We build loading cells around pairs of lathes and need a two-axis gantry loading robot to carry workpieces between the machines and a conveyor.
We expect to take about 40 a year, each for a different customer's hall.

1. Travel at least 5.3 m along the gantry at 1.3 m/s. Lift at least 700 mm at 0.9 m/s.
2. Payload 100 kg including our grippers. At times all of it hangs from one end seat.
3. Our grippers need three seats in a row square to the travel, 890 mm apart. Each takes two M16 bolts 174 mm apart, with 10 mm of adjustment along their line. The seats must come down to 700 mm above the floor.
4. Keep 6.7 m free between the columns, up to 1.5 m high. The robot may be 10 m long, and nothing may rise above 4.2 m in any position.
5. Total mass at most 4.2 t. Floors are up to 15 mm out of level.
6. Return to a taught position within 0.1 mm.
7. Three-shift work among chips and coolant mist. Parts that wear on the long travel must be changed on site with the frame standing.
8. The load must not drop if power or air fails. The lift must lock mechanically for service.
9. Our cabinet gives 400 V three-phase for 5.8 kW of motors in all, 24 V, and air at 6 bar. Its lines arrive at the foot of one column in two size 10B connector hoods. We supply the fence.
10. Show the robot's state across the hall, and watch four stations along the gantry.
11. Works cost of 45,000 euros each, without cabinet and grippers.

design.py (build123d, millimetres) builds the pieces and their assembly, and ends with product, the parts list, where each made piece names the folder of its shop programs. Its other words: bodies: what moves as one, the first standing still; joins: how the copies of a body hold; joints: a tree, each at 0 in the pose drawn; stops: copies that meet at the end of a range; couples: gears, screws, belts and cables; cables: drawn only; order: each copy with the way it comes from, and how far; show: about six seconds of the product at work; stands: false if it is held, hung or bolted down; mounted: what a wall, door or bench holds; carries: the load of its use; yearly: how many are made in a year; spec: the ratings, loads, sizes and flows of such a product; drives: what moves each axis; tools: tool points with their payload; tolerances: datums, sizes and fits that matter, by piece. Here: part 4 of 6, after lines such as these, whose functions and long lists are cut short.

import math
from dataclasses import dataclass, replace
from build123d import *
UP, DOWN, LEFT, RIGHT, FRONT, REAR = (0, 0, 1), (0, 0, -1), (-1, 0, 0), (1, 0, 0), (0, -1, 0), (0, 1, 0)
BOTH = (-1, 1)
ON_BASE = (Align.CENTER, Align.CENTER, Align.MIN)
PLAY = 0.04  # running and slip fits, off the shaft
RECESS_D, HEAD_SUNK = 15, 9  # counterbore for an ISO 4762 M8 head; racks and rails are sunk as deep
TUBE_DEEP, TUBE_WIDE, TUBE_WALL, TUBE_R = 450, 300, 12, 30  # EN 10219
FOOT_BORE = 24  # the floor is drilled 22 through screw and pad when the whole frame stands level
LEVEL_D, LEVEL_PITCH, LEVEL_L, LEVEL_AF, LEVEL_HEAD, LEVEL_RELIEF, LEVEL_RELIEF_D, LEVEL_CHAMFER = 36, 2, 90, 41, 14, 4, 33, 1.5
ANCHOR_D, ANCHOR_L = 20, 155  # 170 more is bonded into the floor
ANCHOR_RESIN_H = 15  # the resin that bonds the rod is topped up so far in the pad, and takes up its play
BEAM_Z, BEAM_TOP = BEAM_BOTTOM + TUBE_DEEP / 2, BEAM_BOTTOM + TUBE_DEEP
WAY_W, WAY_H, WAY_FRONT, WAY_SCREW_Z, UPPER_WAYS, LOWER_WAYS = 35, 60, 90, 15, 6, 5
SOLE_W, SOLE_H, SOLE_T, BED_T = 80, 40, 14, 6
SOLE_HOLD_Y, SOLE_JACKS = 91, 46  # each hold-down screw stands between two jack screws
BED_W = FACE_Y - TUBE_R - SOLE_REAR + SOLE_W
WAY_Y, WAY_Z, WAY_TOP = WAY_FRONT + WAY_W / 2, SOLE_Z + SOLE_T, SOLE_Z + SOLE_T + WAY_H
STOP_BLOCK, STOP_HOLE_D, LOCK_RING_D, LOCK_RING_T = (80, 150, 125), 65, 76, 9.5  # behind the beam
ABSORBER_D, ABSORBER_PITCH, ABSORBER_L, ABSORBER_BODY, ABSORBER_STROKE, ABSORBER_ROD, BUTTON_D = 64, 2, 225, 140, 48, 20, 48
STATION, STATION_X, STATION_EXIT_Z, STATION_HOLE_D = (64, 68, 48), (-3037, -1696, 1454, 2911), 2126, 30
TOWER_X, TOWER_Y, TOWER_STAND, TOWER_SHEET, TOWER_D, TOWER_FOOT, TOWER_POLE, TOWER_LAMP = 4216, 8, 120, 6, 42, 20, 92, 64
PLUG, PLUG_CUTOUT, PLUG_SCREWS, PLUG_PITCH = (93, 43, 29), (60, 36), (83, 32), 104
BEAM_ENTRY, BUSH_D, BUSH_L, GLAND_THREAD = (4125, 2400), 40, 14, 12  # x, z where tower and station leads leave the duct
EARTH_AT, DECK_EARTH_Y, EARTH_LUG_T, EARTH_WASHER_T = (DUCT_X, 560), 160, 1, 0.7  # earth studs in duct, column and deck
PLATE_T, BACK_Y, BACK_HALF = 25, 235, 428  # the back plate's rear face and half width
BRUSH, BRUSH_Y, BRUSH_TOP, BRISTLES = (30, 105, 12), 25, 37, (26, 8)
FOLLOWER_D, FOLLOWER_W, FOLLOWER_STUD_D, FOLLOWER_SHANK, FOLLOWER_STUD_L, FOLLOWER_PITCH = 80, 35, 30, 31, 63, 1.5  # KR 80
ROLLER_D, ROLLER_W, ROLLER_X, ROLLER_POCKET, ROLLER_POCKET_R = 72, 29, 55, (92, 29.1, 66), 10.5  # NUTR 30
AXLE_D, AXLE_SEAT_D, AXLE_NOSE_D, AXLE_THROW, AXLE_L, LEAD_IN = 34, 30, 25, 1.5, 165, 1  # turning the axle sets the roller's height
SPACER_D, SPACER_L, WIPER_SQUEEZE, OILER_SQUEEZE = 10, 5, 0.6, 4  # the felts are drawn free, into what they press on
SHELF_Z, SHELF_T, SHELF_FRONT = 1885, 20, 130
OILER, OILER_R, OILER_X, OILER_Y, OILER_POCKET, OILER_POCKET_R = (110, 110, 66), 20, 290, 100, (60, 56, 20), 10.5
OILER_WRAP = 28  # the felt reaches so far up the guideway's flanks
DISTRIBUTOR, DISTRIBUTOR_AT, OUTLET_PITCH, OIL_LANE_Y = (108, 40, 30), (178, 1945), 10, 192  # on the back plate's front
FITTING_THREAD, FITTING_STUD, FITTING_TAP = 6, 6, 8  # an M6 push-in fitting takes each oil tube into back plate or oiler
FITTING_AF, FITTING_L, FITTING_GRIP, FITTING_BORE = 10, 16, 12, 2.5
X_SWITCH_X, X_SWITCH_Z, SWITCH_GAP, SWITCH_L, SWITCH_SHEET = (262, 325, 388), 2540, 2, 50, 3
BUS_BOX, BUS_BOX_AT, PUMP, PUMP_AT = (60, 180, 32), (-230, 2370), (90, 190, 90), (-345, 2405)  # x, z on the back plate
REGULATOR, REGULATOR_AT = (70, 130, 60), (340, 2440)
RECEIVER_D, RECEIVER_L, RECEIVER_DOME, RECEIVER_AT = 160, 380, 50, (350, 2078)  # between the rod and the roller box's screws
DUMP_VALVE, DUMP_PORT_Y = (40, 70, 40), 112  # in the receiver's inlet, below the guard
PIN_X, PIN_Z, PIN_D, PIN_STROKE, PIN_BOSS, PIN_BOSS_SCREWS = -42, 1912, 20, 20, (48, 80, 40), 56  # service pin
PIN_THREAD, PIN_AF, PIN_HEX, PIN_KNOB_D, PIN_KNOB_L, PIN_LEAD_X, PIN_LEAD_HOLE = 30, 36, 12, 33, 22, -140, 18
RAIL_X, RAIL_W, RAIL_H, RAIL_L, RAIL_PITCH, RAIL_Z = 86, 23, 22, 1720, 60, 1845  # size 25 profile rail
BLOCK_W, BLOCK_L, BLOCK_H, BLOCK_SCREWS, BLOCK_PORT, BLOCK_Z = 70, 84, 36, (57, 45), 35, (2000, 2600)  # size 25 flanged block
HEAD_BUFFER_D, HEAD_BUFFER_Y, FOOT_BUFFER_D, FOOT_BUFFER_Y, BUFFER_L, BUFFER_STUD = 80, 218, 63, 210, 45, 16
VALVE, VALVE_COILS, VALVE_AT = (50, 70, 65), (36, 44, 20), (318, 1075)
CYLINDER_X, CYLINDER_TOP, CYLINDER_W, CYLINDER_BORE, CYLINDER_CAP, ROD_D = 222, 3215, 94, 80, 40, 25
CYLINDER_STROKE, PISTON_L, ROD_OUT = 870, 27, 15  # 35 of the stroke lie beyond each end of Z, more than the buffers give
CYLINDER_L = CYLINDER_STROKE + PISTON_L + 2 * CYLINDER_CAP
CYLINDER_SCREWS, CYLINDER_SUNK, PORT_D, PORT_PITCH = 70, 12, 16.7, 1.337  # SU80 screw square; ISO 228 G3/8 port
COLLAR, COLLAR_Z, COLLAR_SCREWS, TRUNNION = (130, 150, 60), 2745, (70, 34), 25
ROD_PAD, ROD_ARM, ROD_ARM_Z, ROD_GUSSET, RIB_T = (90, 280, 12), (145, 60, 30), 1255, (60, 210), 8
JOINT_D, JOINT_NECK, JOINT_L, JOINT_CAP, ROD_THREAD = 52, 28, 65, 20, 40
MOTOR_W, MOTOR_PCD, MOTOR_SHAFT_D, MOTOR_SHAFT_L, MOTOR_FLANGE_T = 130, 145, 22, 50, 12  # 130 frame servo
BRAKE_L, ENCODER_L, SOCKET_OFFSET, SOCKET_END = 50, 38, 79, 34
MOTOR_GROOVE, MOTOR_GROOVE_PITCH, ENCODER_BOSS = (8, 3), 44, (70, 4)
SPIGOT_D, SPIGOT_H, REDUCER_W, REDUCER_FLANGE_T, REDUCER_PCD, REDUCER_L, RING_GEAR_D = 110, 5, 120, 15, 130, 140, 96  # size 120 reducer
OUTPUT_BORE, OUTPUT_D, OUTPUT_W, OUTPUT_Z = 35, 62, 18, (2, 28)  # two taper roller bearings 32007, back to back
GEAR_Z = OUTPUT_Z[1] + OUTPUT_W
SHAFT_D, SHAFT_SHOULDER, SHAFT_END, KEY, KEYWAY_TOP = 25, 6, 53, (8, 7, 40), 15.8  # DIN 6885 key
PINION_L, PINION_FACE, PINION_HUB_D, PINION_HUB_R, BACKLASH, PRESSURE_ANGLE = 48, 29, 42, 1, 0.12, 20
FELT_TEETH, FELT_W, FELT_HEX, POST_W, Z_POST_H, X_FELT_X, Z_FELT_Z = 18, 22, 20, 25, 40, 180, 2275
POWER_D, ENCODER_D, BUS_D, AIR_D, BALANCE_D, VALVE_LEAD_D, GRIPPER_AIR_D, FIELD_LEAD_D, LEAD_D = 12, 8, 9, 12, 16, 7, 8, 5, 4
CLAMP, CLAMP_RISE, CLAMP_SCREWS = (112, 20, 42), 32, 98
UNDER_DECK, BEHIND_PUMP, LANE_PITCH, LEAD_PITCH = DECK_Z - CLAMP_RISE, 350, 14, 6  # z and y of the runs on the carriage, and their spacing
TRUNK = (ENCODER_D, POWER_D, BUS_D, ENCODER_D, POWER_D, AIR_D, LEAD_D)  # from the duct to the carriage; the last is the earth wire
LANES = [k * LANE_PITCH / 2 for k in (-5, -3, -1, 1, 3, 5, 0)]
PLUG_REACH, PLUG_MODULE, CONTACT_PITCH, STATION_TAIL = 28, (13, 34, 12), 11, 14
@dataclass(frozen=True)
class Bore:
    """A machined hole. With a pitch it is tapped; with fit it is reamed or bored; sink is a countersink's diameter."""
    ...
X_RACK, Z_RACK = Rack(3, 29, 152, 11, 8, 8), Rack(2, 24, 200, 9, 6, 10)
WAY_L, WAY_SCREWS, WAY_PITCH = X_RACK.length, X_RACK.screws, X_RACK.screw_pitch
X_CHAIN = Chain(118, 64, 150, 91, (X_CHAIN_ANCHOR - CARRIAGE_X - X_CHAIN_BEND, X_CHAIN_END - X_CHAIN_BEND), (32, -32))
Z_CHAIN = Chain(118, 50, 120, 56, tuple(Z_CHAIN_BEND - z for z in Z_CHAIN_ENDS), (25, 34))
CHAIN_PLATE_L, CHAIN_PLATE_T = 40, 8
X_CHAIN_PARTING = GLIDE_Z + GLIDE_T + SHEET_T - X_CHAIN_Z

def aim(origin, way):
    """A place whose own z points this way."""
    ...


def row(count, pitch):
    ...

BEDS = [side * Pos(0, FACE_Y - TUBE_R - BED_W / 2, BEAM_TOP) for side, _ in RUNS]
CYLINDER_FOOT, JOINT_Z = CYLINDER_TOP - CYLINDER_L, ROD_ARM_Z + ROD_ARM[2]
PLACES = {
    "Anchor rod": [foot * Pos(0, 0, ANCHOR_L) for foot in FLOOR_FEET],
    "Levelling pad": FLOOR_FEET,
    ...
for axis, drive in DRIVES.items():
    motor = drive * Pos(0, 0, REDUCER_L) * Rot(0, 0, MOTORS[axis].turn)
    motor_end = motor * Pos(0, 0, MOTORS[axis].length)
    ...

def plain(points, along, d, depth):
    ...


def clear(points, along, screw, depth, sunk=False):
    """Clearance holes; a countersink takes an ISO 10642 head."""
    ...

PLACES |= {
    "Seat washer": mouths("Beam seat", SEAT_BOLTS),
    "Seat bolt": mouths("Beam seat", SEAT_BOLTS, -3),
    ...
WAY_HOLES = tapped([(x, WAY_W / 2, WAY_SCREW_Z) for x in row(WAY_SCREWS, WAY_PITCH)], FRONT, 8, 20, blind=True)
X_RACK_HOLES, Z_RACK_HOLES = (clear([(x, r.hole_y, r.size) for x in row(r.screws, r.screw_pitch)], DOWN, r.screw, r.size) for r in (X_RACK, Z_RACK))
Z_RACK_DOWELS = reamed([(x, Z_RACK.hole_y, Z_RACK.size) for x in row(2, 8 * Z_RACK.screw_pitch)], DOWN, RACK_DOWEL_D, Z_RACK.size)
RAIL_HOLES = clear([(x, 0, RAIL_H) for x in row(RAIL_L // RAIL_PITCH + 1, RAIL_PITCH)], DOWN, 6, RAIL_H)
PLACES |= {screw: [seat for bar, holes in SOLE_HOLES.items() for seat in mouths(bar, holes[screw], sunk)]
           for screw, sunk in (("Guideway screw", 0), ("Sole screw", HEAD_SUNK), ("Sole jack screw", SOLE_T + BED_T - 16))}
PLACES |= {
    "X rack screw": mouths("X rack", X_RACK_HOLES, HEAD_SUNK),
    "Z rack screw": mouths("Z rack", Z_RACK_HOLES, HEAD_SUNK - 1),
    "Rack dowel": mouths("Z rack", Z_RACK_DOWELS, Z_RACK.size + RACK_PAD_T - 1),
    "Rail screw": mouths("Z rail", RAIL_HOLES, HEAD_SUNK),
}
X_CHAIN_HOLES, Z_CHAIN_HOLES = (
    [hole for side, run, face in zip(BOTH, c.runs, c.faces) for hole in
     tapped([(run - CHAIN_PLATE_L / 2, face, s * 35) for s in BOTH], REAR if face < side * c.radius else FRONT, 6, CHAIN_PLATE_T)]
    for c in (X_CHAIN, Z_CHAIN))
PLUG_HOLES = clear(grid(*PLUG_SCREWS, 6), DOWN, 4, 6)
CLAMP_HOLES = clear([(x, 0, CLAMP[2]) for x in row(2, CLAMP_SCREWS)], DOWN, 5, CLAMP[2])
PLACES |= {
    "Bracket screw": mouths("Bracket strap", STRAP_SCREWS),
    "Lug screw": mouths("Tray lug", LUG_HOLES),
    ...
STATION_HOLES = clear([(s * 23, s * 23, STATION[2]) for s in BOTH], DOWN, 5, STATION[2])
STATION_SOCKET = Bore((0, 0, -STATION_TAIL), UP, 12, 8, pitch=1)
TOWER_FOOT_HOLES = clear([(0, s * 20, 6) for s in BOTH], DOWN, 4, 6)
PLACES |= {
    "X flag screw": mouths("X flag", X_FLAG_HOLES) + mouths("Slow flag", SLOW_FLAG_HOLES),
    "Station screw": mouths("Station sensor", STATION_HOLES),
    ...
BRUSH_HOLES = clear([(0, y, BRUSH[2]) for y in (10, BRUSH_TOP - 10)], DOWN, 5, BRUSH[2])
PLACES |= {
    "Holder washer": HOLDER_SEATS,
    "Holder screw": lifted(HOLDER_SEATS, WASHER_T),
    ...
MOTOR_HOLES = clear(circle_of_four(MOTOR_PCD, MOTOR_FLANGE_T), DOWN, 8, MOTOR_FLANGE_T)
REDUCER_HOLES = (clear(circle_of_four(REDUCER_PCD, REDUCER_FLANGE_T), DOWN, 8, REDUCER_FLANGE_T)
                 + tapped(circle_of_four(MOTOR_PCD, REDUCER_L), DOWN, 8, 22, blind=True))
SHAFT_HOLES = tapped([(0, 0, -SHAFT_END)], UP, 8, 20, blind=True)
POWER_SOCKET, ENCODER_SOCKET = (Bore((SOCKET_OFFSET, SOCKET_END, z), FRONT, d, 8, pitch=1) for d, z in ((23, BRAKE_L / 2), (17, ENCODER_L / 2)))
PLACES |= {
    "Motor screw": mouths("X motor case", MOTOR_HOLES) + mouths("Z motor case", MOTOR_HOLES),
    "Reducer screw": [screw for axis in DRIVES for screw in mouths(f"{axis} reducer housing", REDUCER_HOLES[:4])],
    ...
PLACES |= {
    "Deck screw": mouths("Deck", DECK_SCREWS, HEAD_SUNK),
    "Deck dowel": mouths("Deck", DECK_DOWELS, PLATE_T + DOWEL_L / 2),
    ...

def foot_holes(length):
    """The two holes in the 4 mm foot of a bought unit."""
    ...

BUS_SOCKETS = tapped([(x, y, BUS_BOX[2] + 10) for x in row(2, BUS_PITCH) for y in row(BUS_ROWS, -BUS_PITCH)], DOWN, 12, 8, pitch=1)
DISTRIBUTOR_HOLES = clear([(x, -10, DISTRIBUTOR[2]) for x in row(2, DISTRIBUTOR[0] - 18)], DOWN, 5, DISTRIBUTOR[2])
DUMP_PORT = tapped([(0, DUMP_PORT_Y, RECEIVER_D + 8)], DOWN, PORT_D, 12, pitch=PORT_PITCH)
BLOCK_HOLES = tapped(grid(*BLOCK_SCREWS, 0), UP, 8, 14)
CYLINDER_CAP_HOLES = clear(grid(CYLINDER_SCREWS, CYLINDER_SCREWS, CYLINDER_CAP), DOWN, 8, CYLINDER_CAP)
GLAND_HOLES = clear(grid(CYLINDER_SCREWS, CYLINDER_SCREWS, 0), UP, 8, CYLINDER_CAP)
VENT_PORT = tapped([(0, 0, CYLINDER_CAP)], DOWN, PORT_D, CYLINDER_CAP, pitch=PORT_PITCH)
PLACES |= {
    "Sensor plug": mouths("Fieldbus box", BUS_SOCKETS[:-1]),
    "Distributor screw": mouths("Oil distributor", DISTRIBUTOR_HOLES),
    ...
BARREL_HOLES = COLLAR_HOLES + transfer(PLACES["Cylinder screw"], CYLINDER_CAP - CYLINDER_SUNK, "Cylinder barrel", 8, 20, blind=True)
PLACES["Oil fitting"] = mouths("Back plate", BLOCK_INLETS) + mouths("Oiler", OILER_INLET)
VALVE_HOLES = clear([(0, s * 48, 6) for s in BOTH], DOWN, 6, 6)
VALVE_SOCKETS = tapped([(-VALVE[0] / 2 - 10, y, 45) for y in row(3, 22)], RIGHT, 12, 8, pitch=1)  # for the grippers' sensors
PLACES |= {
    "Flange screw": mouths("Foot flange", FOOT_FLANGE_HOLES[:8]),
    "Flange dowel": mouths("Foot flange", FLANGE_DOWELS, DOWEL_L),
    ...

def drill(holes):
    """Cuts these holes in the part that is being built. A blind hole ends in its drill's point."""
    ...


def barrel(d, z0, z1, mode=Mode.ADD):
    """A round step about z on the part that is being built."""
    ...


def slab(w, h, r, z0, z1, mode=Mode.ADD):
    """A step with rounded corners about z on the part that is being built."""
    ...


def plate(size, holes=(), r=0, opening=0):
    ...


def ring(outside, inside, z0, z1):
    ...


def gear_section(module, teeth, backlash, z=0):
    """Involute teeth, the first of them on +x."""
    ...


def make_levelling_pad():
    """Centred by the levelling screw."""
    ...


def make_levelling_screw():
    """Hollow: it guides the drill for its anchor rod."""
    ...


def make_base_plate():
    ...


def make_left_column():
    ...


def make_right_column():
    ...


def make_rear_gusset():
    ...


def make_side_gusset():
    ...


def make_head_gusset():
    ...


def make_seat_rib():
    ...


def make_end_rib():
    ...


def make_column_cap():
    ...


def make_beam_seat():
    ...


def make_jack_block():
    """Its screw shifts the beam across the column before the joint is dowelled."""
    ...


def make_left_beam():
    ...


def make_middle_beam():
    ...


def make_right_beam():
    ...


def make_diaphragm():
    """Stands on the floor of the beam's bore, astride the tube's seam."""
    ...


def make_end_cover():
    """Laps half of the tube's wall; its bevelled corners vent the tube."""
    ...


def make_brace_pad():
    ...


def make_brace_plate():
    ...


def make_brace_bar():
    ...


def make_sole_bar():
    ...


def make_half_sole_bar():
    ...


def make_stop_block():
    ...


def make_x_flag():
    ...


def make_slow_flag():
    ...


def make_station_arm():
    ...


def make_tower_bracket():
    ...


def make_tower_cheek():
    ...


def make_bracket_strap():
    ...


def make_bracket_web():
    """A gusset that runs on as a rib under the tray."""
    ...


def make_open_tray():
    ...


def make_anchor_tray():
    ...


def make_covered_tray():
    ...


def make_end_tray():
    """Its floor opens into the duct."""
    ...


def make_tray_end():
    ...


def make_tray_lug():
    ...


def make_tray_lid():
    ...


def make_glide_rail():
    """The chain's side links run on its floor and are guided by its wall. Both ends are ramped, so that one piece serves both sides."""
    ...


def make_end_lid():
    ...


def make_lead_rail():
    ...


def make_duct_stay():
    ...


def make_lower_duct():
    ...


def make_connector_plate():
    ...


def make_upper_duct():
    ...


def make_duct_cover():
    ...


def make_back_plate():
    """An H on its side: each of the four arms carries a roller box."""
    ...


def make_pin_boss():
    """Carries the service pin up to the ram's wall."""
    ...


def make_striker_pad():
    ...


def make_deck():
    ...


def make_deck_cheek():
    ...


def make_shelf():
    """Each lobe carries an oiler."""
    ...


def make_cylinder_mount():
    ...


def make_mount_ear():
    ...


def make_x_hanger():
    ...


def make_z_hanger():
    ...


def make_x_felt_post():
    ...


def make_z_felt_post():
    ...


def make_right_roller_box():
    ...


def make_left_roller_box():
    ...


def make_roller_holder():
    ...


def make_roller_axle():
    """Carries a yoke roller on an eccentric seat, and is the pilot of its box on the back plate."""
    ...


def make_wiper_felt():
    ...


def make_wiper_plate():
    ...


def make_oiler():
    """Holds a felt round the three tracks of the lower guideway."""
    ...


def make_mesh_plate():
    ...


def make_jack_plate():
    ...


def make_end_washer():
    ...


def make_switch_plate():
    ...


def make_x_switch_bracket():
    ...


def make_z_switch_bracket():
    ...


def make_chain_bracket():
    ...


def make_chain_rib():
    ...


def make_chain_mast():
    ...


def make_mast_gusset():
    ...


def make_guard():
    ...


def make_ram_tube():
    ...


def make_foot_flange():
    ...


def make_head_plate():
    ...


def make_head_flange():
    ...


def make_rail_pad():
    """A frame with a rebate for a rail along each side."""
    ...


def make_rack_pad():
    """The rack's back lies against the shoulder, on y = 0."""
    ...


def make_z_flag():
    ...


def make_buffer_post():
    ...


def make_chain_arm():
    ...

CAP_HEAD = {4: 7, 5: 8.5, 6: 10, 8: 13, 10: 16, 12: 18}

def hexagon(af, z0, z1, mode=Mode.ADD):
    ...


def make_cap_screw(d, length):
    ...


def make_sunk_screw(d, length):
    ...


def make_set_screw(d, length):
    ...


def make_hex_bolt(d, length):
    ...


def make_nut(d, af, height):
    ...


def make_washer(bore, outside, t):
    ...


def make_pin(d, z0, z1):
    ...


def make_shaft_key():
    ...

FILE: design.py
# ---------------------------------------------------------------- bought pieces: guides and racks
def make_bed(ways):
    """Resin between foam dams; a foam ring keeps it from each screw."""
    hold_y = SOLE_HOLD_Y - BEDS[0].position.Y
    stations = row(ways * WAY_SCREWS // 2, 2 * WAY_PITCH)
    return plate((ways * WAY_L, BED_W, BED_T), clear([(x, hold_y + y, BED_T) for x in stations for y in row(3, SOLE_JACKS / 2)], DOWN, 8, BED_T))


def make_guideway():
    with BuildPart() as way:
        Box(WAY_L, WAY_W, WAY_H, align=ON_BASE)
        chamfer(way.edges().filter_by(Axis.X), 1)
        drill(WAY_HOLES)
    return way.part

def make_rack(rack, holes, sunk, dowels=()):
    """Its back lies on y = 0, and it ends in the middle of a gap."""
    pitch, slope = math.pi * rack.module, math.tan(math.radians(PRESSURE_ANGLE))
    root, foot, crest = rack.size - 2.25 * rack.module, pitch / 4 + 1.25 * rack.module * slope, pitch / 4 - rack.module * slope
    teeth = [p for x in row(rack.teeth, -pitch) for p in ((x + foot, root), (x + crest, rack.size), (x - crest, rack.size), (x - foot, root))]
    with BuildPart() as bar:
        with BuildSketch():
            Polygon((-rack.length / 2, 0), (rack.length / 2, 0), (rack.length / 2, root), *teeth, (-rack.length / 2, root), align=None)
        extrude(amount=rack.size)
        with Locations(*[h.at for h in holes]):
            CounterBoreHole(holes[0].d / 2, CAP_HEAD[rack.screw] / 2 + 0.5, sunk)
        drill(dowels)
    return bar.part


def rail_section(plane, play=0):
    with BuildSketch(plane) as section:
        Rectangle(RAIL_W + 2 * play, RAIL_H + play, align=(Align.CENTER, Align.MIN))
        with Locations(*[(s * (RAIL_W / 2 + play), 12) for s in BOTH]):
            Rectangle(6, 6, rotation=45, mode=Mode.SUBTRACT)
    return section.sketch


def make_z_rail():
    with BuildPart() as rail:
        extrude(rail_section(Plane.YZ), RAIL_L / 2, both=True)
        chamfer(rail.faces().filter_by(Axis.X).edges(), LEAD_IN / 2)
        with Locations(*[h.at for h in RAIL_HOLES]):
            CounterBoreHole(3.5, 5.5, HEAD_SUNK)
    return rail.part


def make_guide_block():
    with BuildPart() as block:
        Box(BLOCK_W, 58, 14, align=ON_BASE)
        with Locations((0, 0, 1)):
            Box(46, BLOCK_L, BLOCK_H - 6.5, align=ON_BASE)
        with GridLocations(0, 2 * BLOCK_PORT, 1, 2):
            Cylinder(5, 1, align=ON_BASE)  # the sealed oil port of each end cap
        extrude(rail_section(Plane((0, 0, BLOCK_H), RIGHT, REAR), PLAY), BLOCK_L, both=True, mode=Mode.SUBTRACT)
        drill(BLOCK_HOLES)
    return block.part


def make_follower_stud():
    with BuildPart() as stud:
        barrel(FOLLOWER_STUD_D, 0, FOLLOWER_STUD_L)
        barrel(53, -5, 0)
        barrel(44, -FOLLOWER_W, -5)
        barrel(53, -FOLLOWER_W - 2, -FOLLOWER_W + 1)
        hexagon(14, -FOLLOWER_W - 2, -FOLLOWER_W + 8, Mode.SUBTRACT)
    return stud.part


def make_follower_ring():
    with BuildPart() as tyre:
        barrel(FOLLOWER_D, -FOLLOWER_W - 2, -2)
        barrel(44 + PLAY, -FOLLOWER_W - 2, -2, Mode.SUBTRACT)
        barrel(54, -5.1, -2, Mode.SUBTRACT)
        barrel(54, -FOLLOWER_W - 2, -FOLLOWER_W + 1.1, Mode.SUBTRACT)
    return tyre.part


def make_roller_hub():
    half = ROLLER_W / 2
    with BuildPart() as hub:
        barrel(40, -half, half)
        barrel(48, -half, 3 - half)
        barrel(48, half - 3, half)
        barrel(AXLE_SEAT_D, -half, half, Mode.SUBTRACT)
        chamfer(hub.edges().filter_by(GeomType.CIRCLE).group_by(SortBy.RADIUS)[0], LEAD_IN)
    return hub.part


def make_roller_ring():
    half = ROLLER_W / 2
    with BuildPart() as tyre:
        barrel(ROLLER_D, 0.5 - half, half - 0.5)
        barrel(40 + PLAY, -half, half, Mode.SUBTRACT)
        barrel(49, -half, 3.1 - half, Mode.SUBTRACT)
        barrel(49, half - 3.1, half, Mode.SUBTRACT)
    return tyre.part


def make_oiler_felt():
    way = 2 * BEAM_Z - WAY_TOP - SHELF_Z - SHELF_T - OILER[2] + OILER_POCKET[2]
    with BuildPart() as felt:
        slab(*OILER_POCKET[:2], OILER_POCKET_R, 0, way + OILER_WRAP)
        with Locations((0, 0, way + OILER_SQUEEZE)):
            Box(OILER[0], WAY_W - 2 * WIPER_SQUEEZE, OILER_WRAP, align=ON_BASE, mode=Mode.SUBTRACT)
    return felt.part


def make_rack_brush():
    reach = WAY_FRONT - X_RACK.size - BRUSH_Y - 0.5
    with BuildPart() as brush:
        with Locations((0, BRUSH_TOP - BRUSH[1], BRUSH[2] / 2)):
            Box(*BRUSH, align=(Align.CENTER, Align.MIN, Align.CENTER))
            Box(reach, *BRISTLES, align=(Align.MIN, Align.MIN, Align.CENTER))
        drill(BRUSH_HOLES)
    return brush.part


def make_felt_axle():
    with BuildPart() as axle:
        barrel(8, 0, 14)
        hexagon(17, -FELT_HEX, 0)
        barrel(12 - PLAY, -FELT_HEX - FELT_W - 1, -FELT_HEX)
        barrel(20, -FELT_HEX - FELT_W - 4, -FELT_HEX - FELT_W - 1)
    return axle.part


def make_felt_pinion(module):
    foot = -FELT_HEX - FELT_W - 0.5
    with BuildPart() as felt:
        extrude(gear_section(module, FELT_TEETH, BACKLASH, foot), FELT_W, dir=UP)
        barrel(12, foot, 0, Mode.SUBTRACT)
    return felt.part


def make_buffer(d):
    with BuildPart() as buffer:
        barrel(d, 0, BUFFER_L)
        fillet(buffer.edges().sort_by(Axis.Z)[-1], 10)
        barrel(10, -BUFFER_STUD, 0)
    return buffer.part


def make_shock_absorber():
    with BuildPart() as body:
        barrel(ABSORBER_D, -ABSORBER_BODY / 2, ABSORBER_BODY / 2)
        barrel(ABSORBER_ROD, -ABSORBER_STROKE, ABSORBER_BODY / 2, Mode.SUBTRACT)
    return body.part


def make_absorber_plunger():
    tip = ABSORBER_L - ABSORBER_BODY / 2
    with BuildPart() as plunger:
        barrel(ABSORBER_ROD, 0, tip)
        barrel(BUTTON_D, ABSORBER_BODY / 2 + ABSORBER_STROKE, tip)
        chamfer(plunger.edges().sort_by(Axis.Z)[-1], 6)
    return plunger.part


def make_lock_ring():
    """Slotted for a hook spanner."""
    with BuildPart() as nut:
        add(ring(LOCK_RING_D, ABSORBER_D, 0, LOCK_RING_T))
        with PolarLocations(LOCK_RING_D / 2, 4):
            Box(5, 6, LOCK_RING_T, align=ON_BASE, mode=Mode.SUBTRACT)
    return nut.part


# ---------------------------------------------------------------- bought pieces: reducer and motor
def make_reducer_housing():
    with BuildPart() as housing:
        barrel(SPIGOT_D - PLAY, -SPIGOT_H, 0)
        chamfer(housing.edges().sort_by(Axis.Z)[0], LEAD_IN)
        slab(REDUCER_W, REDUCER_W, 10, 0, REDUCER_FLANGE_T)
        barrel(115, REDUCER_FLANGE_T, 105)
        slab(MOTOR_W, MOTOR_W, 10, 105, REDUCER_L)
        # Lip seal, bearing seats, ring gear, input bearing, room for the clamp hub, the motor's register.
        for d, z0, z1 in ((OUTPUT_BORE + 0.2, -SPIGOT_H, GEAR_Z), (OUTPUT_D - 8, *OUTPUT_Z), *[(OUTPUT_D, z, z + OUTPUT_W) for z in OUTPUT_Z],
                          (RING_GEAR_D, GEAR_Z, 82), (44 + PLAY, 82, 100), (64, 100, REDUCER_L), (SPIGOT_D, REDUCER_L - SPIGOT_H - 1, REDUCER_L)):
            barrel(d, z0, z1, Mode.SUBTRACT)
        drill(REDUCER_HOLES + plain([(20, -MOTOR_W / 2, 122)], REAR, 12, MOTOR_W / 2))  # and the way of the key to the clamp hub's screw
    return housing.part


def make_reducer_bearing():
    return ring(OUTPUT_D, OUTPUT_BORE, 0, OUTPUT_W)


def make_planet_carrier(ratio):
    """Output shaft, carrier and three planets at their pitch size."""
    sun = RING_GEAR_D / (ratio - 1)
    with BuildPart() as carrier:
        barrel(SHAFT_D - 0.01, -SHAFT_END, -SHAFT_SHOULDER)
        chamfer(carrier.edges().sort_by(Axis.Z)[0], LEAD_IN)
        barrel(OUTPUT_BORE - PLAY, -SHAFT_SHOULDER, GEAR_Z + 2)
        barrel(42, GEAR_Z + 0.1, GEAR_Z + 2)
        barrel(RING_GEAR_D - 8, GEAR_Z + 2, 57)
        with Locations((0, 0, 57)), PolarLocations((RING_GEAR_D + sun) / 4, 3):
            Cylinder((RING_GEAR_D - sun) / 4 - 0.2, 23, align=ON_BASE)
        with BuildSketch(Plane.YZ.offset(KEYWAY_TOP - 0.3 - KEY[1])), Locations((0, -SHAFT_SHOULDER - PINION_L / 2)):
            SlotOverall(KEY[2], KEY[0], rotation=90)
        extrude(amount=KEY[1], mode=Mode.SUBTRACT)
        drill(SHAFT_HOLES)
    return carrier.part


def make_sun_shaft(ratio):
    """Sun gear and the slit hub that clamps the motor's shaft."""
    with BuildPart() as sun:
        barrel(RING_GEAR_D / (ratio - 1), 58, 84)
        barrel(44, 84, 130)
        barrel(56, 110, 130)
        barrel(MOTOR_SHAFT_D, REDUCER_L - MOTOR_SHAFT_L - 1, 130, Mode.SUBTRACT)
        with Locations((20, 0, 104)):
            Box(40, 1.5, 26, align=ON_BASE, mode=Mode.SUBTRACT)
    return sun.part


def motor_section(z):
    """The motor's body; its corners are fluted so that a key reaches the flange screws."""
    with BuildSketch(Plane.XY.offset(z)) as section:
        Rectangle(MOTOR_W - 4, MOTOR_W - 4)
        with GridLocations(MOTOR_W, MOTOR_W, 2, 2):
            RectangleRounded(50, 50, 12, mode=Mode.SUBTRACT)
    return section.sketch


def sockets(threads, length):
    """Threaded round sockets, each with a key in its recess, on the part that is being built."""
    d = threads[0].d
    with Locations(*[aim(t.at, t.along) for t in threads]):
        Cylinder(d / 2, length, align=ON_BASE)
        Cylinder(d / 2 - 2, 6, align=ON_BASE, mode=Mode.SUBTRACT)
        with Locations((0, d / 2 - 2.2, 0)):
            Box(2, 2, 6, align=ON_BASE)


def make_motor_case(length):
    with BuildPart() as case:
        barrel(SPIGOT_D - PLAY, -SPIGOT_H, 0)
        chamfer(case.edges().sort_by(Axis.Z)[0], LEAD_IN)
        slab(MOTOR_W, MOTOR_W, 10, 0, MOTOR_FLANGE_T)
        extrude(motor_section(MOTOR_FLANGE_T), length - MOTOR_FLANGE_T)
        with BuildSketch(Plane.XY.offset(2 * MOTOR_FLANGE_T)), PolarLocations(MOTOR_W / 2 - 2, 4), GridLocations(0, MOTOR_GROOVE_PITCH, 1, 2):
            Rectangle(2 * MOTOR_GROOVE[1], MOTOR_GROOVE[0])
        extrude(amount=length - 3 * MOTOR_FLANGE_T, mode=Mode.SUBTRACT)
        for d, z0, z1 in ((26, -SPIGOT_H, length), (52, 3, length - 3), (108, 18, length - 18)):
            barrel(d, z0, z1, Mode.SUBTRACT)
        drill(MOTOR_HOLES)
    return case.part


def make_motor_stator(length):
    return ring(108, 63, 32, length - 32)


def make_motor_bearing():
    return ring(52, 25, 0, 15)  # 6205


def make_motor_rotor(length):
    """Shaft, magnets, brake disc and encoder disc."""
    with BuildPart() as rotor:
        barrel(MOTOR_SHAFT_D, -MOTOR_SHAFT_L, 0)
        chamfer(rotor.edges().sort_by(Axis.Z)[0], LEAD_IN)
        barrel(25 - PLAY, 0, length + BRAKE_L)
        barrel(31, 18.1, length - 18.1)
        barrel(62, 40, length - 40)
        barrel(86, length + 8, length + 14)
        barrel(9, length + BRAKE_L, length + BRAKE_L + 16)
        barrel(44, length + BRAKE_L + 14, length + BRAKE_L + 16)
    return rotor.part


def make_motor_brake():
    with BuildPart() as brake:
        extrude(motor_section(0), BRAKE_L)
        barrel(27, 0, BRAKE_L, Mode.SUBTRACT)
        barrel(90, 7.7, 14.3, Mode.SUBTRACT)
        with Locations((MOTOR_W / 2 + 12, 0, BRAKE_L / 2)):
            Box(32, 32, 32)
        sockets([POWER_SOCKET], SOCKET_END - 16)  # M23 power and brake socket
    return brake.part


def make_motor_encoder():
    with BuildPart() as cap:
        extrude(motor_section(0), ENCODER_L)
        chamfer(cap.edges().group_by(Axis.Z)[-1], 4)
        barrel(ENCODER_BOSS[0], ENCODER_L, ENCODER_L + ENCODER_BOSS[1])
        barrel(70, 0, 26, Mode.SUBTRACT)
        with Locations((MOTOR_W / 2 + 10, 0, ENCODER_L / 2)):
            Box(28, 24, 24)
        sockets([ENCODER_SOCKET], SOCKET_END - 12)  # M17 encoder socket
    return cap.part


def make_encoder_board():
    """Its read head faces the disc on the rotor."""
    with BuildPart() as board:
        barrel(70, 24.4, 26)
        with Locations((16, 0, 17)):
            Box(10, 14, 7.4, align=ON_BASE)
    return board.part


# ---------------------------------------------------------------- bought pieces: air, oil and electrics
def cylinder_section(z):
    with BuildSketch(Plane.XY.offset(z)) as section:
        Circle(CYLINDER_W / 2 - 2)
        for turn in (45, 135):
            SlotCenterToCenter(100, 22, rotation=turn)
    return section.sketch


def make_cylinder_barrel():
    """Profile tube with the centre mounting that its maker sets."""
    foot = CYLINDER_FOOT + CYLINDER_CAP - COLLAR_Z
    with BuildPart() as tube:
        extrude(cylinder_section(foot), CYLINDER_L - 2 * CYLINDER_CAP)
        slab(COLLAR[0], COLLAR[1], 12, -COLLAR[2] / 2, COLLAR[2] / 2)
        Cylinder(TRUNNION / 2, COLLAR[0] + 2 * TRUNNION, rotation=(0, 90, 0))
        barrel(CYLINDER_BORE, foot, foot + CYLINDER_L, Mode.SUBTRACT)
        drill(BARREL_HOLES)
    return tube.part


def cylinder_end(holes):
    slab(CYLINDER_W, CYLINDER_W, 10, 0, CYLINDER_CAP)
    drill(holes + [replace(h, d=14, depth=CYLINDER_SUNK) for h in holes])


def make_cylinder_cap():
    with BuildPart() as cap:
        cylinder_end(CYLINDER_CAP_HOLES)
        drill(VENT_PORT)
    return cap.part


def make_cylinder_vent():
    with BuildPart() as vent:
        barrel(44, 0, 4)
        barrel(PORT_D, -9, 0)
        barrel(6, -9, 4, Mode.SUBTRACT)
    return vent.part


def make_cylinder_gland():
    with BuildPart() as gland:
        cylinder_end(GLAND_HOLES)
        barrel(45, -12, 0)
        barrel(ROD_D + PLAY, -12, CYLINDER_CAP, Mode.SUBTRACT)
        barrel(40, 10, CYLINDER_CAP, Mode.SUBTRACT)
        drill(plain([(0, CYLINDER_W / 2, CYLINDER_CAP / 2)], FRONT, 11, 32))  # the bore of the G3/8 port's push-in fitting
    return gland.part


def make_piston_rod():
    piston = ROD_OUT + CYLINDER_CAP + CYLINDER_STROKE
    with BuildPart() as rod:
        barrel(20, -ROD_THREAD, 0)
        barrel(ROD_D, 0, piston)
        barrel(CYLINDER_BORE - 0.1, piston, piston + PISTON_L)
    return rod.part


def make_floating_joint():
    top = JOINT_NECK + JOINT_L
    with BuildPart() as joint:
        barrel(20, 2 - ROD_ARM[2], JOINT_NECK)
        hexagon(32, 0, 12)
        barrel(JOINT_D, JOINT_NECK, top)
        barrel(32, top - 30, top, Mode.SUBTRACT)
    return joint.part


def make_joint_socket():
    with BuildPart() as nut:
        hexagon(41, -JOINT_CAP, 0)
        barrel(32, -JOINT_CAP - 30, -JOINT_CAP)
        barrel(20, -ROD_THREAD - 3, 0, Mode.SUBTRACT)
    return nut.part


def make_chain(chain, holes):
    """Side links and cross bars along both runs and the bend."""
    bend, half = math.pi * chain.radius, chain.width / 2
    length = sum(chain.runs) + bend
    count = round(length / chain.pitch)

    def pin(s):
        turn = min(max(s - chain.runs[0], 0), bend) / chain.radius
        return Vector(max(chain.runs[0] - s, s - chain.runs[0] - bend, 0) - chain.radius * math.sin(turn), -chain.radius * math.cos(turn))

    pins = [pin(length * k / count) for k in range(count + 1)]
    links = [Location((a + b) / 2, math.degrees(math.atan2((b - a).Y, (b - a).X))) for a, b in zip(pins, pins[1:])]
    with BuildPart() as carrier:
        with BuildSketch(Plane.XY.offset(half - 9), Plane.XY.offset(-half)):
            with BuildLine():
                Line(pins[0], (0, -chain.radius))
                ThreePointArc((0, -chain.radius), (-chain.radius, 0), (0, chain.radius))
                Line((0, chain.radius), pins[-1])
                offset(amount=chain.height / 2)
            make_face()
        extrude(amount=9, dir=UP)
        with BuildSketch(Plane.XY.offset(half - 2), Plane.XY.offset(-half)):
            with Locations(*pins):
                Circle(chain.height / 6)
            with Locations(*links):
                Rectangle(3, chain.height + 20)
        extrude(amount=2, dir=UP, mode=Mode.SUBTRACT)
        with BuildSketch():
            with Locations(*links[1:-1]), Locations(*[(0, s * (chain.height / 2 - 4)) for s in BOTH]):
                Rectangle(chain.pitch * 0.45, 6)
            with Locations(*[Vector(h.at[:2]) + Vector(h.along) * CHAIN_PLATE_T / 2 for h in holes[::2]]):
                Rectangle(CHAIN_PLATE_L, CHAIN_PLATE_T)
        extrude(amount=half - 5, dir=UP, both=True)
        drill(holes)
    return carrier.part


def make_x_chain(keep):
    """The run that lies in the tray, or the loop that rises from it to the carriage."""
    with BuildPart() as carrier:
        add(make_chain(X_CHAIN, X_CHAIN_HOLES))
        split(bisect_by=Plane((0, X_CHAIN_PARTING, 0), RIGHT, REAR), keep=keep)
    return carrier.part


def make_z_chain_end():
    """The bracket whose cheeks take the last link."""
    x, face = Z_CHAIN.runs[1] - CHAIN_PLATE_L / 2, Z_CHAIN.faces[1]
    from_face = (Align.CENTER, Align.MAX, Align.CENTER)
    with BuildPart() as bracket:
        with Locations((x, face, 0)):
            Box(CHAIN_PLATE_L, Z_CHAIN.height, Z_CHAIN.width + 7, align=from_face)
        with Locations((x, face - CHAIN_PLATE_T, 0)):
            Box(CHAIN_PLATE_L, Z_CHAIN.height, Z_CHAIN.width + 1, align=from_face, mode=Mode.SUBTRACT)
        drill(Z_CHAIN_HOLES[2:])
    return bracket.part


def unit_foot(length):
    slab(56, length + 32, 5, 0, 4)
    drill(foot_holes(length))


def make_fieldbus_box():
    with BuildPart() as box:
        unit_foot(BUS_BOX[1])
        slab(BUS_BOX[0], BUS_BOX[1], 5, 4, BUS_BOX[2])
        sockets(BUS_SOCKETS, 10)  # M12 sockets
    return box.part


def make_oil_pump():
    with BuildPart() as pump:
        unit_foot(PUMP[1])
        with Locations((0, 35 - PUMP[1] / 2, 4)):
            Box(PUMP[0], 70, PUMP[2], align=ON_BASE)
        with Locations(aim((0, 70 - PUMP[1] / 2, 4 + PUMP[2] / 2), REAR)):
            Cylinder(PUMP[0] / 2 - 4, PUMP[1] - 70, align=ON_BASE)
    return pump.part


def make_oil_distributor():
    return plate(DISTRIBUTOR, DISTRIBUTOR_HOLES, r=2)


def make_oil_fitting():
    with BuildPart() as fitting:
        barrel(FITTING_THREAD, -FITTING_STUD, 0)
        hexagon(FITTING_AF, 0, FITTING_L)
        barrel(FITTING_BORE, -FITTING_STUD, FITTING_L, Mode.SUBTRACT)
        barrel(LEAD_D, FITTING_L - FITTING_GRIP, FITTING_L, Mode.SUBTRACT)
    return fitting.part


def make_air_regulator():
    with BuildPart() as regulator:
        unit_foot(REGULATOR[1])
        slab(REGULATOR[0], REGULATOR[1], 6, 4, REGULATOR[2])
        with Locations((0, 30, REGULATOR[2]), (0, -30, REGULATOR[2])):
            Cylinder(22, 28, align=ON_BASE)  # knob and gauge
    return regulator.part


def make_air_receiver():
    with BuildPart() as vessel:
        with Locations(aim((0, 0, RECEIVER_D / 2 + 2), REAR)):
            Cylinder(RECEIVER_D / 2, RECEIVER_L)
        fillet(vessel.edges().filter_by(GeomType.CIRCLE), RECEIVER_DOME)
        unit_foot(RECEIVER_L)
        with Locations(aim(DUMP_PORT[0].at, DOWN)):
            Cylinder(15, 15, align=ON_BASE)
        drill(DUMP_PORT)
    return vessel.part


def make_dump_valve():
    with BuildPart() as valve:
        barrel(PORT_D, -9, 0)
        slab(DUMP_VALVE[0], DUMP_VALVE[1], 4, 0, DUMP_VALVE[2])
        slab(12, 44, 4, DUMP_VALVE[2], DUMP_VALVE[2] + 18)  # the handle, with its eye for a padlock
        drill(plain([(6, 12, DUMP_VALVE[2] + 9)], LEFT, 7, 12))
        with Locations(aim((0, -DUMP_VALVE[1] / 2, DUMP_VALVE[2] / 2), FRONT)):
            Cylinder(9, 20, align=ON_BASE)  # silencer
    return valve.part


def make_valve_block():
    with BuildPart() as valves:
        slab(VALVE[0], 120, 4, 0, 6)
        slab(VALVE[0], VALVE[1], 4, 6, VALVE[2])
        slab(VALVE_COILS[0], VALVE_COILS[1], 4, VALVE[2], VALVE[2] + VALVE_COILS[2])
        sockets(VALVE_SOCKETS, 10)  # M12 sockets
        drill(VALVE_HOLES)
    return valves.part


def make_base_connector():
    with BuildPart() as housing:
        slab(PLUG[0], PLUG[1], 4, 0, 6)
        slab(PLUG[0] - 22, PLUG[1], 4, 6, PLUG[2])
        slab(PLUG[0] - 30, PLUG[1] - 8, 2, 14, PLUG[2], Mode.SUBTRACT)
        with Locations(*[(x, 0, -PLUG_MODULE[2]) for x in row(3, LANE_PITCH)]):
            Box(*PLUG_MODULE, align=ON_BASE)
        drill(PLUG_HOLES)
    return housing.part


def make_plug(socket):
    """Coupling nut and back shell; its origin lies on the socket's face."""
    with BuildPart() as plug:
        barrel(socket.d + 4, -socket.depth, 6)
        with Locations((0, 0, 6)):
            Cone(socket.d / 2, socket.d / 2 - 1.5, PLUG_REACH - 6, align=ON_BASE)
        barrel(socket.d, -socket.depth, 0, Mode.SUBTRACT)
    return plug.part


def make_socket_cap():
    """Seals a socket that is not in use."""
    socket = BUS_SOCKETS[0]
    with BuildPart() as cap:
        barrel(socket.d + 4, -socket.depth, 3)
        barrel(socket.d, -socket.depth, 0, Mode.SUBTRACT)
    return cap.part


def make_earth_lug():
    with BuildPart() as lug:
        with BuildSketch():
            SlotCenterPoint((8, 0), (0, 0), 12)
            Circle(3.2, mode=Mode.SUBTRACT)
        extrude(amount=EARTH_LUG_T)
        with Locations(aim((12, 0, 3.5), RIGHT)):
            Cylinder(3, 10, align=ON_BASE)
    return lug.part


def make_cable_clamp():
    return plate(CLAMP, CLAMP_HOLES + [Bore((x, -CLAMP[1] / 2, CLAMP_RISE), REAR, d, CLAMP[1]) for x, d in zip(LANES, TRUNK)], r=3)


def make_cable_bush():
    with BuildPart() as bush:
        barrel(BUSH_D + 6, 0, 2)
        barrel(BUSH_D + 1.2, -BUSH_L, 0)
        barrel(BUSH_D + 3, -BUSH_L, -TUBE_WALL)  # the bead that springs out behind the wall
        barrel(BUSH_D - 6, -BUSH_L, 2, Mode.SUBTRACT)
    return bush.part


def make_cable_gland():
    with BuildPart() as gland:
        barrel(GLAND_THREAD, -8, 20)
        hexagon(15, 0, 4)
        hexagon(15, 8, 16)
        barrel(FIELD_LEAD_D, -8, 20, Mode.SUBTRACT)
    return gland.part


def make_service_pin_body():
    """Its hexagon holds the detent, and the sensor that tells when the pin is drawn back."""
    with BuildPart() as sleeve:
        hexagon(PIN_AF, -PLATE_T - PIN_HEX, -PLATE_T)
        barrel(PIN_THREAD, -PLATE_T, PIN_BOSS[2])
        barrel(PIN_D + PLAY, -PLATE_T - PIN_HEX, PIN_BOSS[2], Mode.SUBTRACT)
        barrel(PIN_D + 3.2, 0, 6 + PIN_STROKE, Mode.SUBTRACT)
    return sleeve.part


def make_service_pin():
    """Drawn back, in its rest position."""
    knob = -PLATE_T - PIN_HEX - PIN_STROKE - 1
    with BuildPart() as pin:
        barrel(PIN_D, knob, PIN_BOSS[2])
        chamfer(pin.edges().sort_by(Axis.Z)[-1], 2 * LEAD_IN)
        barrel(PIN_D + 3, 0, 6)
        barrel(PIN_KNOB_D, knob - PIN_KNOB_L, knob)
    return pin.part


def make_proximity_switch():
    return make_pin(12, 0, SWITCH_L)


def make_station_sensor():
    with BuildPart() as sensor:
        slab(STATION[0], STATION[1], 6, 0, STATION[2])
        barrel(28, STATION[2], STATION[2] + 4)
        barrel(20, STATION[2] + 1, STATION[2] + 4, Mode.SUBTRACT)
        sockets([STATION_SOCKET], STATION_TAIL)  # M12 socket
        drill(STATION_HOLES)
    return sensor.part


def make_tower_foot():
    with BuildPart() as foot:
        barrel(54, 0, 6)
        barrel(28, 6, TOWER_FOOT)
        barrel(11.8, -8, 0)
        barrel(7, -8, TOWER_FOOT, Mode.SUBTRACT)
        drill(TOWER_FOOT_HOLES)
    return foot.part


def make_tower_pole():
    with BuildPart() as pole:
        barrel(16, 0, TOWER_POLE - 32)
        barrel(TOWER_D, TOWER_POLE - 32, TOWER_POLE)
    return pole.part


def make_lamp():
    return make_pin(TOWER_D, 0, TOWER_LAMP)


def make_tower_cap():
    return make_pin(TOWER_D, 0, 14)


# ---------------------------------------------------------------- assembly
SCREWS = {
    "Seat bolt": ("ISO4017", 16, 60), "Jack block screw": ("ISO4762", 8, 30), "Beam jack screw": ("ISO4017", 10, 25),
    "Brace bolt": ("ISO4017", 20, 50), "Guideway screw": ("ISO4762", 8, 30), "X rack screw": ("ISO4762", 8, 30),
    "Z rack screw": ("ISO4762", 6, 25), "Rail screw": ("ISO4762", 6, 20), "Bracket screw": ("ISO4762", 6, 16),
    "Lug screw": ("ISO4762", 6, 10), "Stay screw": ("ISO4762", 6, 16), "Duct screw": ("ISO4762", 6, 8),
    "Connector screw": ("ISO4762", 4, 10), "Chain anchor screw": ("ISO4762", 6, 10), "Chain end screw": ("ISO4762", 6, 14),
    "Chain mast screw": ("ISO4762", 6, 12), "Chain arm screw": ("ISO4762", 6, 14), "X flag screw": ("ISO10642", 6, 16),
    "Station screw": ("ISO4762", 5, 60), "Tower bracket screw": ("ISO4762", 6, 16), "Tower screw": ("ISO4762", 4, 12),
    "Holder screw": ("ISO4762", 8, 25), "Axle screw": ("ISO4762", 6, 20), "Wiper screw": ("ISO4762", 6, 20),
    "Box screw": ("ISO4762", 12, 45), "Motor screw": ("ISO4762", 8, 30), "Reducer screw": ("ISO4762", 8, 25),
    "Pinion screw": ("ISO10642", 8, 25), "X mesh screw": ("ISO4762", 10, 130), "Z mesh screw": ("ISO4762", 10, 110),
    "Jack plate screw": ("ISO4762", 8, 20), "Mesh jack screw": ("ISO4017", 8, 30), "Block screw": ("ISO4762", 8, 35),
    "Collar screw": ("ISO4762", 10, 40), "Switch plate screw": ("ISO4762", 6, 20), "Switch bracket screw": ("ISO4762", 5, 20),
    "Mast screw": ("ISO4762", 8, 20), "Chain bracket screw": ("ISO4762", 8, 20), "Guard screw": ("ISO4762", 6, 16),
    "Oiler screw": ("ISO4762", 8, 35), "Unit screw": ("ISO4762", 6, 16), "Flange screw": ("ISO4762", 12, 30),
    "Post screw": ("ISO10642", 10, 30), "Head screw": ("ISO4762", 12, 35), "Arm screw": ("ISO4762", 8, 20),
    "Z flag screw": ("ISO10642", 5, 16), "Valve screw": ("ISO4762", 6, 12), "Strip screw": ("ISO10642", 4, 12),
    "Cylinder screw": ("ISO4762", 8, 45), "Earth screw": ("ISO4762", 6, 12), "Clamp screw": ("ISO4762", 5, 50),
    "Sole screw": ("ISO4762", 8, 30), "Sole jack screw": ("ISO4026", 8, 16), "Lead rail screw": ("ISO10642", 4, 8),
    "Deck screw": ("ISO4762", 8, 35), "Cheek screw": ("ISO4762", 10, 40), "Cheek tie screw": ("ISO4762", 8, 90),
    "X hanger screw": ("ISO4762", 8, 90), "Z hanger screw": ("ISO4762", 12, 50), "X post screw": ("ISO10642", 8, 40),
    "Z post screw": ("ISO4762", 6, 40), "Mount screw": ("ISO4762", 10, 45), "Ear screw": ("ISO4762", 8, 40),
    "Shelf screw": ("ISO4762", 8, 40), "Striker screw": ("ISO4762", 8, 35), "Boss screw": ("ISO4762", 10, 35),
    "Distributor screw": ("ISO4762", 5, 50), "Brush screw": ("ISO4762", 5, 20), "Station arm screw": ("ISO4762", 6, 20),
}  # those of guideways, racks, carriage and ram go in with medium threadlocker

def copies(piece, shape):
    return [place * shape for place in PLACES[piece]]


def screws(piece):
    standard, d, length = SCREWS[piece]
    make = {"ISO4762": make_cap_screw, "ISO4017": make_hex_bolt, "ISO10642": make_sunk_screw, "ISO4026": make_set_screw}[standard]
    return copies(piece, make(d, length))


if __name__ == "__main__":
    assembly = Compound(children=[
        *copies("Anchor rod", make_pin(ANCHOR_D, -ANCHOR_L, 0)),  # Anchor rod
        *copies("Levelling pad", make_levelling_pad()),  # Levelling pad
        *copies("Anchor resin", ring(FOOT_BORE, ANCHOR_D, 0, ANCHOR_RESIN_H)),  # Anchor resin
        *copies("Levelling screw", make_levelling_screw()),  # Levelling screw
        *copies("Levelling nut", make_nut(LEVEL_D, 55, 18)),  # Levelling nut
        *copies("Anchor washer", make_washer(21, 37, 3)),  # Anchor washer
        *copies("Anchor nut", make_nut(ANCHOR_D, 30, 18)),  # Anchor nut
        *copies("Base plate", make_base_plate()),  # Base plate
        *copies("Left column", make_left_column()),  # Left column
        *copies("Right column", make_right_column()),  # Right column
        *copies("Rear gusset", make_rear_gusset()),  # Rear gusset
        *copies("Side gusset", make_side_gusset()),  # Side gusset
        *copies("Head gusset", make_head_gusset()),  # Head gusset
        *copies("Column cap", make_column_cap()),  # Column cap
        *copies("Beam seat", make_beam_seat()),  # Beam seat
        *copies("Seat rib", make_seat_rib()),  # Seat rib
        *copies("End rib", make_end_rib()),  # End rib
        *copies("Jack block", make_jack_block()),  # Jack block
        *copies("Left beam", make_left_beam()),  # Left beam
        *copies("Middle beam", make_middle_beam()),  # Middle beam
        *copies("Right beam", make_right_beam()),  # Right beam
        *copies("Diaphragm", make_diaphragm()),  # Diaphragm
        *copies("End cover", make_end_cover()),  # End cover
        *copies("Brace pad", make_brace_pad()),  # Brace pad
        *copies("Brace plate", make_brace_plate()),  # Brace plate
        *copies("Brace bar", make_brace_bar()),  # Brace bar
        *copies("Sole bar", make_sole_bar()),  # Sole bar
        *copies("Half sole bar", make_half_sole_bar()),  # Half sole bar
        *copies("Upper bed", make_bed(UPPER_WAYS)),  # Upper bed
        *copies("Lower bed", make_bed(LOWER_WAYS)),  # Lower bed
        *copies("Guideway", make_guideway()),  # Guideway
        *copies("X rack", make_rack(X_RACK, X_RACK_HOLES, HEAD_SUNK)),  # X rack
        *copies("Stop block", make_stop_block()),  # Stop block
        *copies("Shock absorber", make_shock_absorber()),  # Shock absorber
        *copies("Absorber plunger", make_absorber_plunger()),  # Absorber plunger
        *copies("Lock ring", make_lock_ring()),  # Lock ring
        *copies("X flag", make_x_flag()),  # X flag
        *copies("Slow flag", make_slow_flag()),  # Slow flag
        *copies("Station arm", make_station_arm()),  # Station arm
        *copies("Station sensor", make_station_sensor()),  # Station sensor
        *copies("Tower bracket", make_tower_bracket()),  # Tower bracket
        *copies("Tower cheek", make_tower_cheek()),  # Tower cheek
        *copies("Tower foot", make_tower_foot()),  # Tower foot
        *copies("Tower pole", make_tower_pole()),  # Tower pole
        *copies("Green lamp", make_lamp()),  # Green lamp
        *copies("Amber lamp", make_lamp()),  # Amber lamp
        *copies("Red lamp", make_lamp()),  # Red lamp
        *copies("Tower cap", make_tower_cap()),  # Tower cap
        *copies("Bracket strap", make_bracket_strap()),  # Bracket strap
        *copies("Bracket web", make_bracket_web()),  # Bracket web
        *copies("Open tray", make_open_tray()),  # Open tray
        *copies("Anchor tray", make_anchor_tray()),  # Anchor tray
        *copies("Covered tray", make_covered_tray()),  # Covered tray
        *copies("End tray", make_end_tray()),  # End tray
        *copies("Tray end", make_tray_end()),  # Tray end
        *copies("Tray lug", make_tray_lug()),  # Tray lug
        *copies("Tray lid", make_tray_lid()),  # Tray lid
        *copies("Glide rail", make_glide_rail()),  # Glide rail
        *copies("End lid", make_end_lid()),  # End lid
        *copies("Lead rail", make_lead_rail()),  # Lead rail
        *copies("Duct stay", make_duct_stay()),  # Duct stay
        *copies("Lower duct", make_lower_duct()),  # Lower duct
        *copies("Upper duct", make_upper_duct()),  # Upper duct
        *copies("Duct cover", make_duct_cover()),  # Duct cover
        *copies("Connector plate", make_connector_plate()),  # Connector plate
        *copies("Base connector", make_base_connector()),  # Base connector
        *screws("Earth screw"),  # Earth screw
        *copies("Earth lug", make_earth_lug()),  # Earth lug
        *copies("Earth washer", make_washer(6.4, 11, EARTH_WASHER_T)),  # Earth washer
        *copies("Earth nut", make_nut(6, 10, 5.2)),  # Earth nut
        *copies("Cable clamp", make_cable_clamp()),  # Cable clamp
        *screws("Clamp screw"),  # Clamp screw
        *copies("Clamp nut", make_nut(5, 8, 4.7)),  # Clamp nut
        *copies("Cable bush", make_cable_bush()),  # Cable bush
        *copies("Cable gland", make_cable_gland()),  # Cable gland
        *copies("Power plug", make_plug(POWER_SOCKET)),  # Power plug
        *copies("Encoder plug", make_plug(ENCODER_SOCKET)),  # Encoder plug
        *copies("Sensor plug", make_plug(BUS_SOCKETS[0])),  # Sensor plug
        *copies("Socket cap", make_socket_cap()),  # Socket cap
        *copies("Station plug", make_plug(STATION_SOCKET)),  # Station plug
        *copies("X chain", make_x_chain(Keep.BOTTOM)),  # X chain
        *copies("X chain loop", make_x_chain(Keep.TOP)),  # X chain loop
        *copies("Back plate", make_back_plate()),  # Back plate
        *copies("Deck", make_deck()),  # Deck
        *copies("Deck cheek", make_deck_cheek()),  # Deck cheek
        *copies("Shelf", make_shelf()),  # Shelf
        *copies("Cylinder mount", make_cylinder_mount()),  # Cylinder mount
        *copies("Mount ear", make_mount_ear()),  # Mount ear
        *copies("X hanger", make_x_hanger()),  # X hanger
        *copies("Z hanger", make_z_hanger()),  # Z hanger
        *copies("X felt post", make_x_felt_post()),  # X felt post
        *copies("Z felt post", make_z_felt_post()),  # Z felt post
        *copies("Pin boss", make_pin_boss()),  # Pin boss
        *copies("Striker pad", make_striker_pad()),  # Striker pad
        *copies("Right roller box", make_right_roller_box()),  # Right roller box
        *copies("Left roller box", make_left_roller_box()),  # Left roller box
        *copies("Roller holder", make_roller_holder()),  # Roller holder
        *copies("Follower stud", make_follower_stud()),  # Follower stud
        *copies("Follower ring", make_follower_ring()),  # Follower ring
        *copies("Roller axle", make_roller_axle()),  # Roller axle
        *copies("Roller hub", make_roller_hub()),  # Roller hub
        *copies("Roller ring", make_roller_ring()),  # Roller ring
        *copies("Wiper felt", make_wiper_felt()),  # Wiper felt
        *copies("Wiper spacer", make_washer(6.4, SPACER_D, SPACER_L)),  # Wiper spacer
        *copies("Wiper plate", make_wiper_plate()),  # Wiper plate
        *copies("Rack brush", make_rack_brush()),  # Rack brush
        *copies("Oiler", make_oiler()),  # Oiler
        *copies("Oiler felt", make_oiler_felt()),  # Oiler felt
        *copies("Guide block", make_guide_block()),  # Guide block
        *copies("Mesh plate", make_mesh_plate()),  # Mesh plate
        *copies("Jack plate", make_jack_plate()),  # Jack plate
        *copies("Shaft key", make_shaft_key()),  # Shaft key
        *copies("End washer", make_end_washer()),  # End washer
        *copies("X felt axle", make_felt_axle()),  # X felt axle
        *copies("Z felt axle", make_felt_axle()),  # Z felt axle
        *copies("X felt pinion", make_felt_pinion(X_RACK.module)),  # X felt pinion
        *copies("Z felt pinion", make_felt_pinion(Z_RACK.module)),  # Z felt pinion
        *copies("Switch plate", make_switch_plate()),  # Switch plate
        *copies("X switch bracket", make_x_switch_bracket()),  # X switch bracket
        *copies("Z switch bracket", make_z_switch_bracket()),  # Z switch bracket
        *copies("Proximity switch", make_proximity_switch()),  # Proximity switch
        *copies("Switch nut", make_nut(12, 18, 6)),  # Switch nut
        *copies("Chain bracket", make_chain_bracket()),  # Chain bracket
        *copies("Chain rib", make_chain_rib()),  # Chain rib
        *copies("Chain mast", make_chain_mast()),  # Chain mast
        *copies("Mast gusset", make_mast_gusset()),  # Mast gusset
        *copies("Z chain", make_chain(Z_CHAIN, Z_CHAIN_HOLES[:2])),  # Z chain
        *copies("Z chain end", make_z_chain_end()),  # Z chain end
        *copies("Guard", make_guard()),  # Guard
        *copies("Fieldbus box", make_fieldbus_box()),  # Fieldbus box
        *copies("Oil pump", make_oil_pump()),  # Oil pump
        *copies("Oil distributor", make_oil_distributor()),  # Oil distributor
        *copies("Oil fitting", make_oil_fitting()),  # Oil fitting
        *copies("Air regulator", make_air_regulator()),  # Air regulator
        *copies("Air receiver", make_air_receiver()),  # Air receiver
        *copies("Dump valve", make_dump_valve()),  # Dump valve
        *copies("Service pin body", make_service_pin_body()),  # Service pin body
        *copies("Service pin", make_service_pin()),  # Service pin
        *copies("Cylinder barrel", make_cylinder_barrel()),  # Cylinder barrel
        *copies("Cylinder cap", make_cylinder_cap()),  # Cylinder cap
        *copies("Cylinder vent", make_cylinder_vent()),  # Cylinder vent
        *copies("Cylinder gland", make_cylinder_gland()),  # Cylinder gland
        *copies("Ram tube", make_ram_tube()),  # Ram tube
        *copies("Foot flange", make_foot_flange()),  # Foot flange
        *copies("Head flange", make_head_flange()),  # Head flange
        *copies("Head plate", make_head_plate()),  # Head plate
        *copies("Rail pad", make_rail_pad()),  # Rail pad
        *copies("Z rail", make_z_rail()),  # Z rail
        *copies("Rack pad", make_rack_pad()),  # Rack pad
        *copies("Z rack", make_rack(Z_RACK, Z_RACK_HOLES, HEAD_SUNK - 1, Z_RACK_DOWELS)),  # Z rack
        *copies("Z flag", make_z_flag()),  # Z flag
        *copies("Buffer post", make_buffer_post()),  # Buffer post
        *copies("Z buffer", make_buffer(HEAD_BUFFER_D)),  # Z buffer
        *copies("Foot buffer", make_buffer(FOOT_BUFFER_D)),  # Foot buffer
        *copies("Chain arm", make_chain_arm()),  # Chain arm
        *copies("Valve block", make_valve_block()),  # Valve block
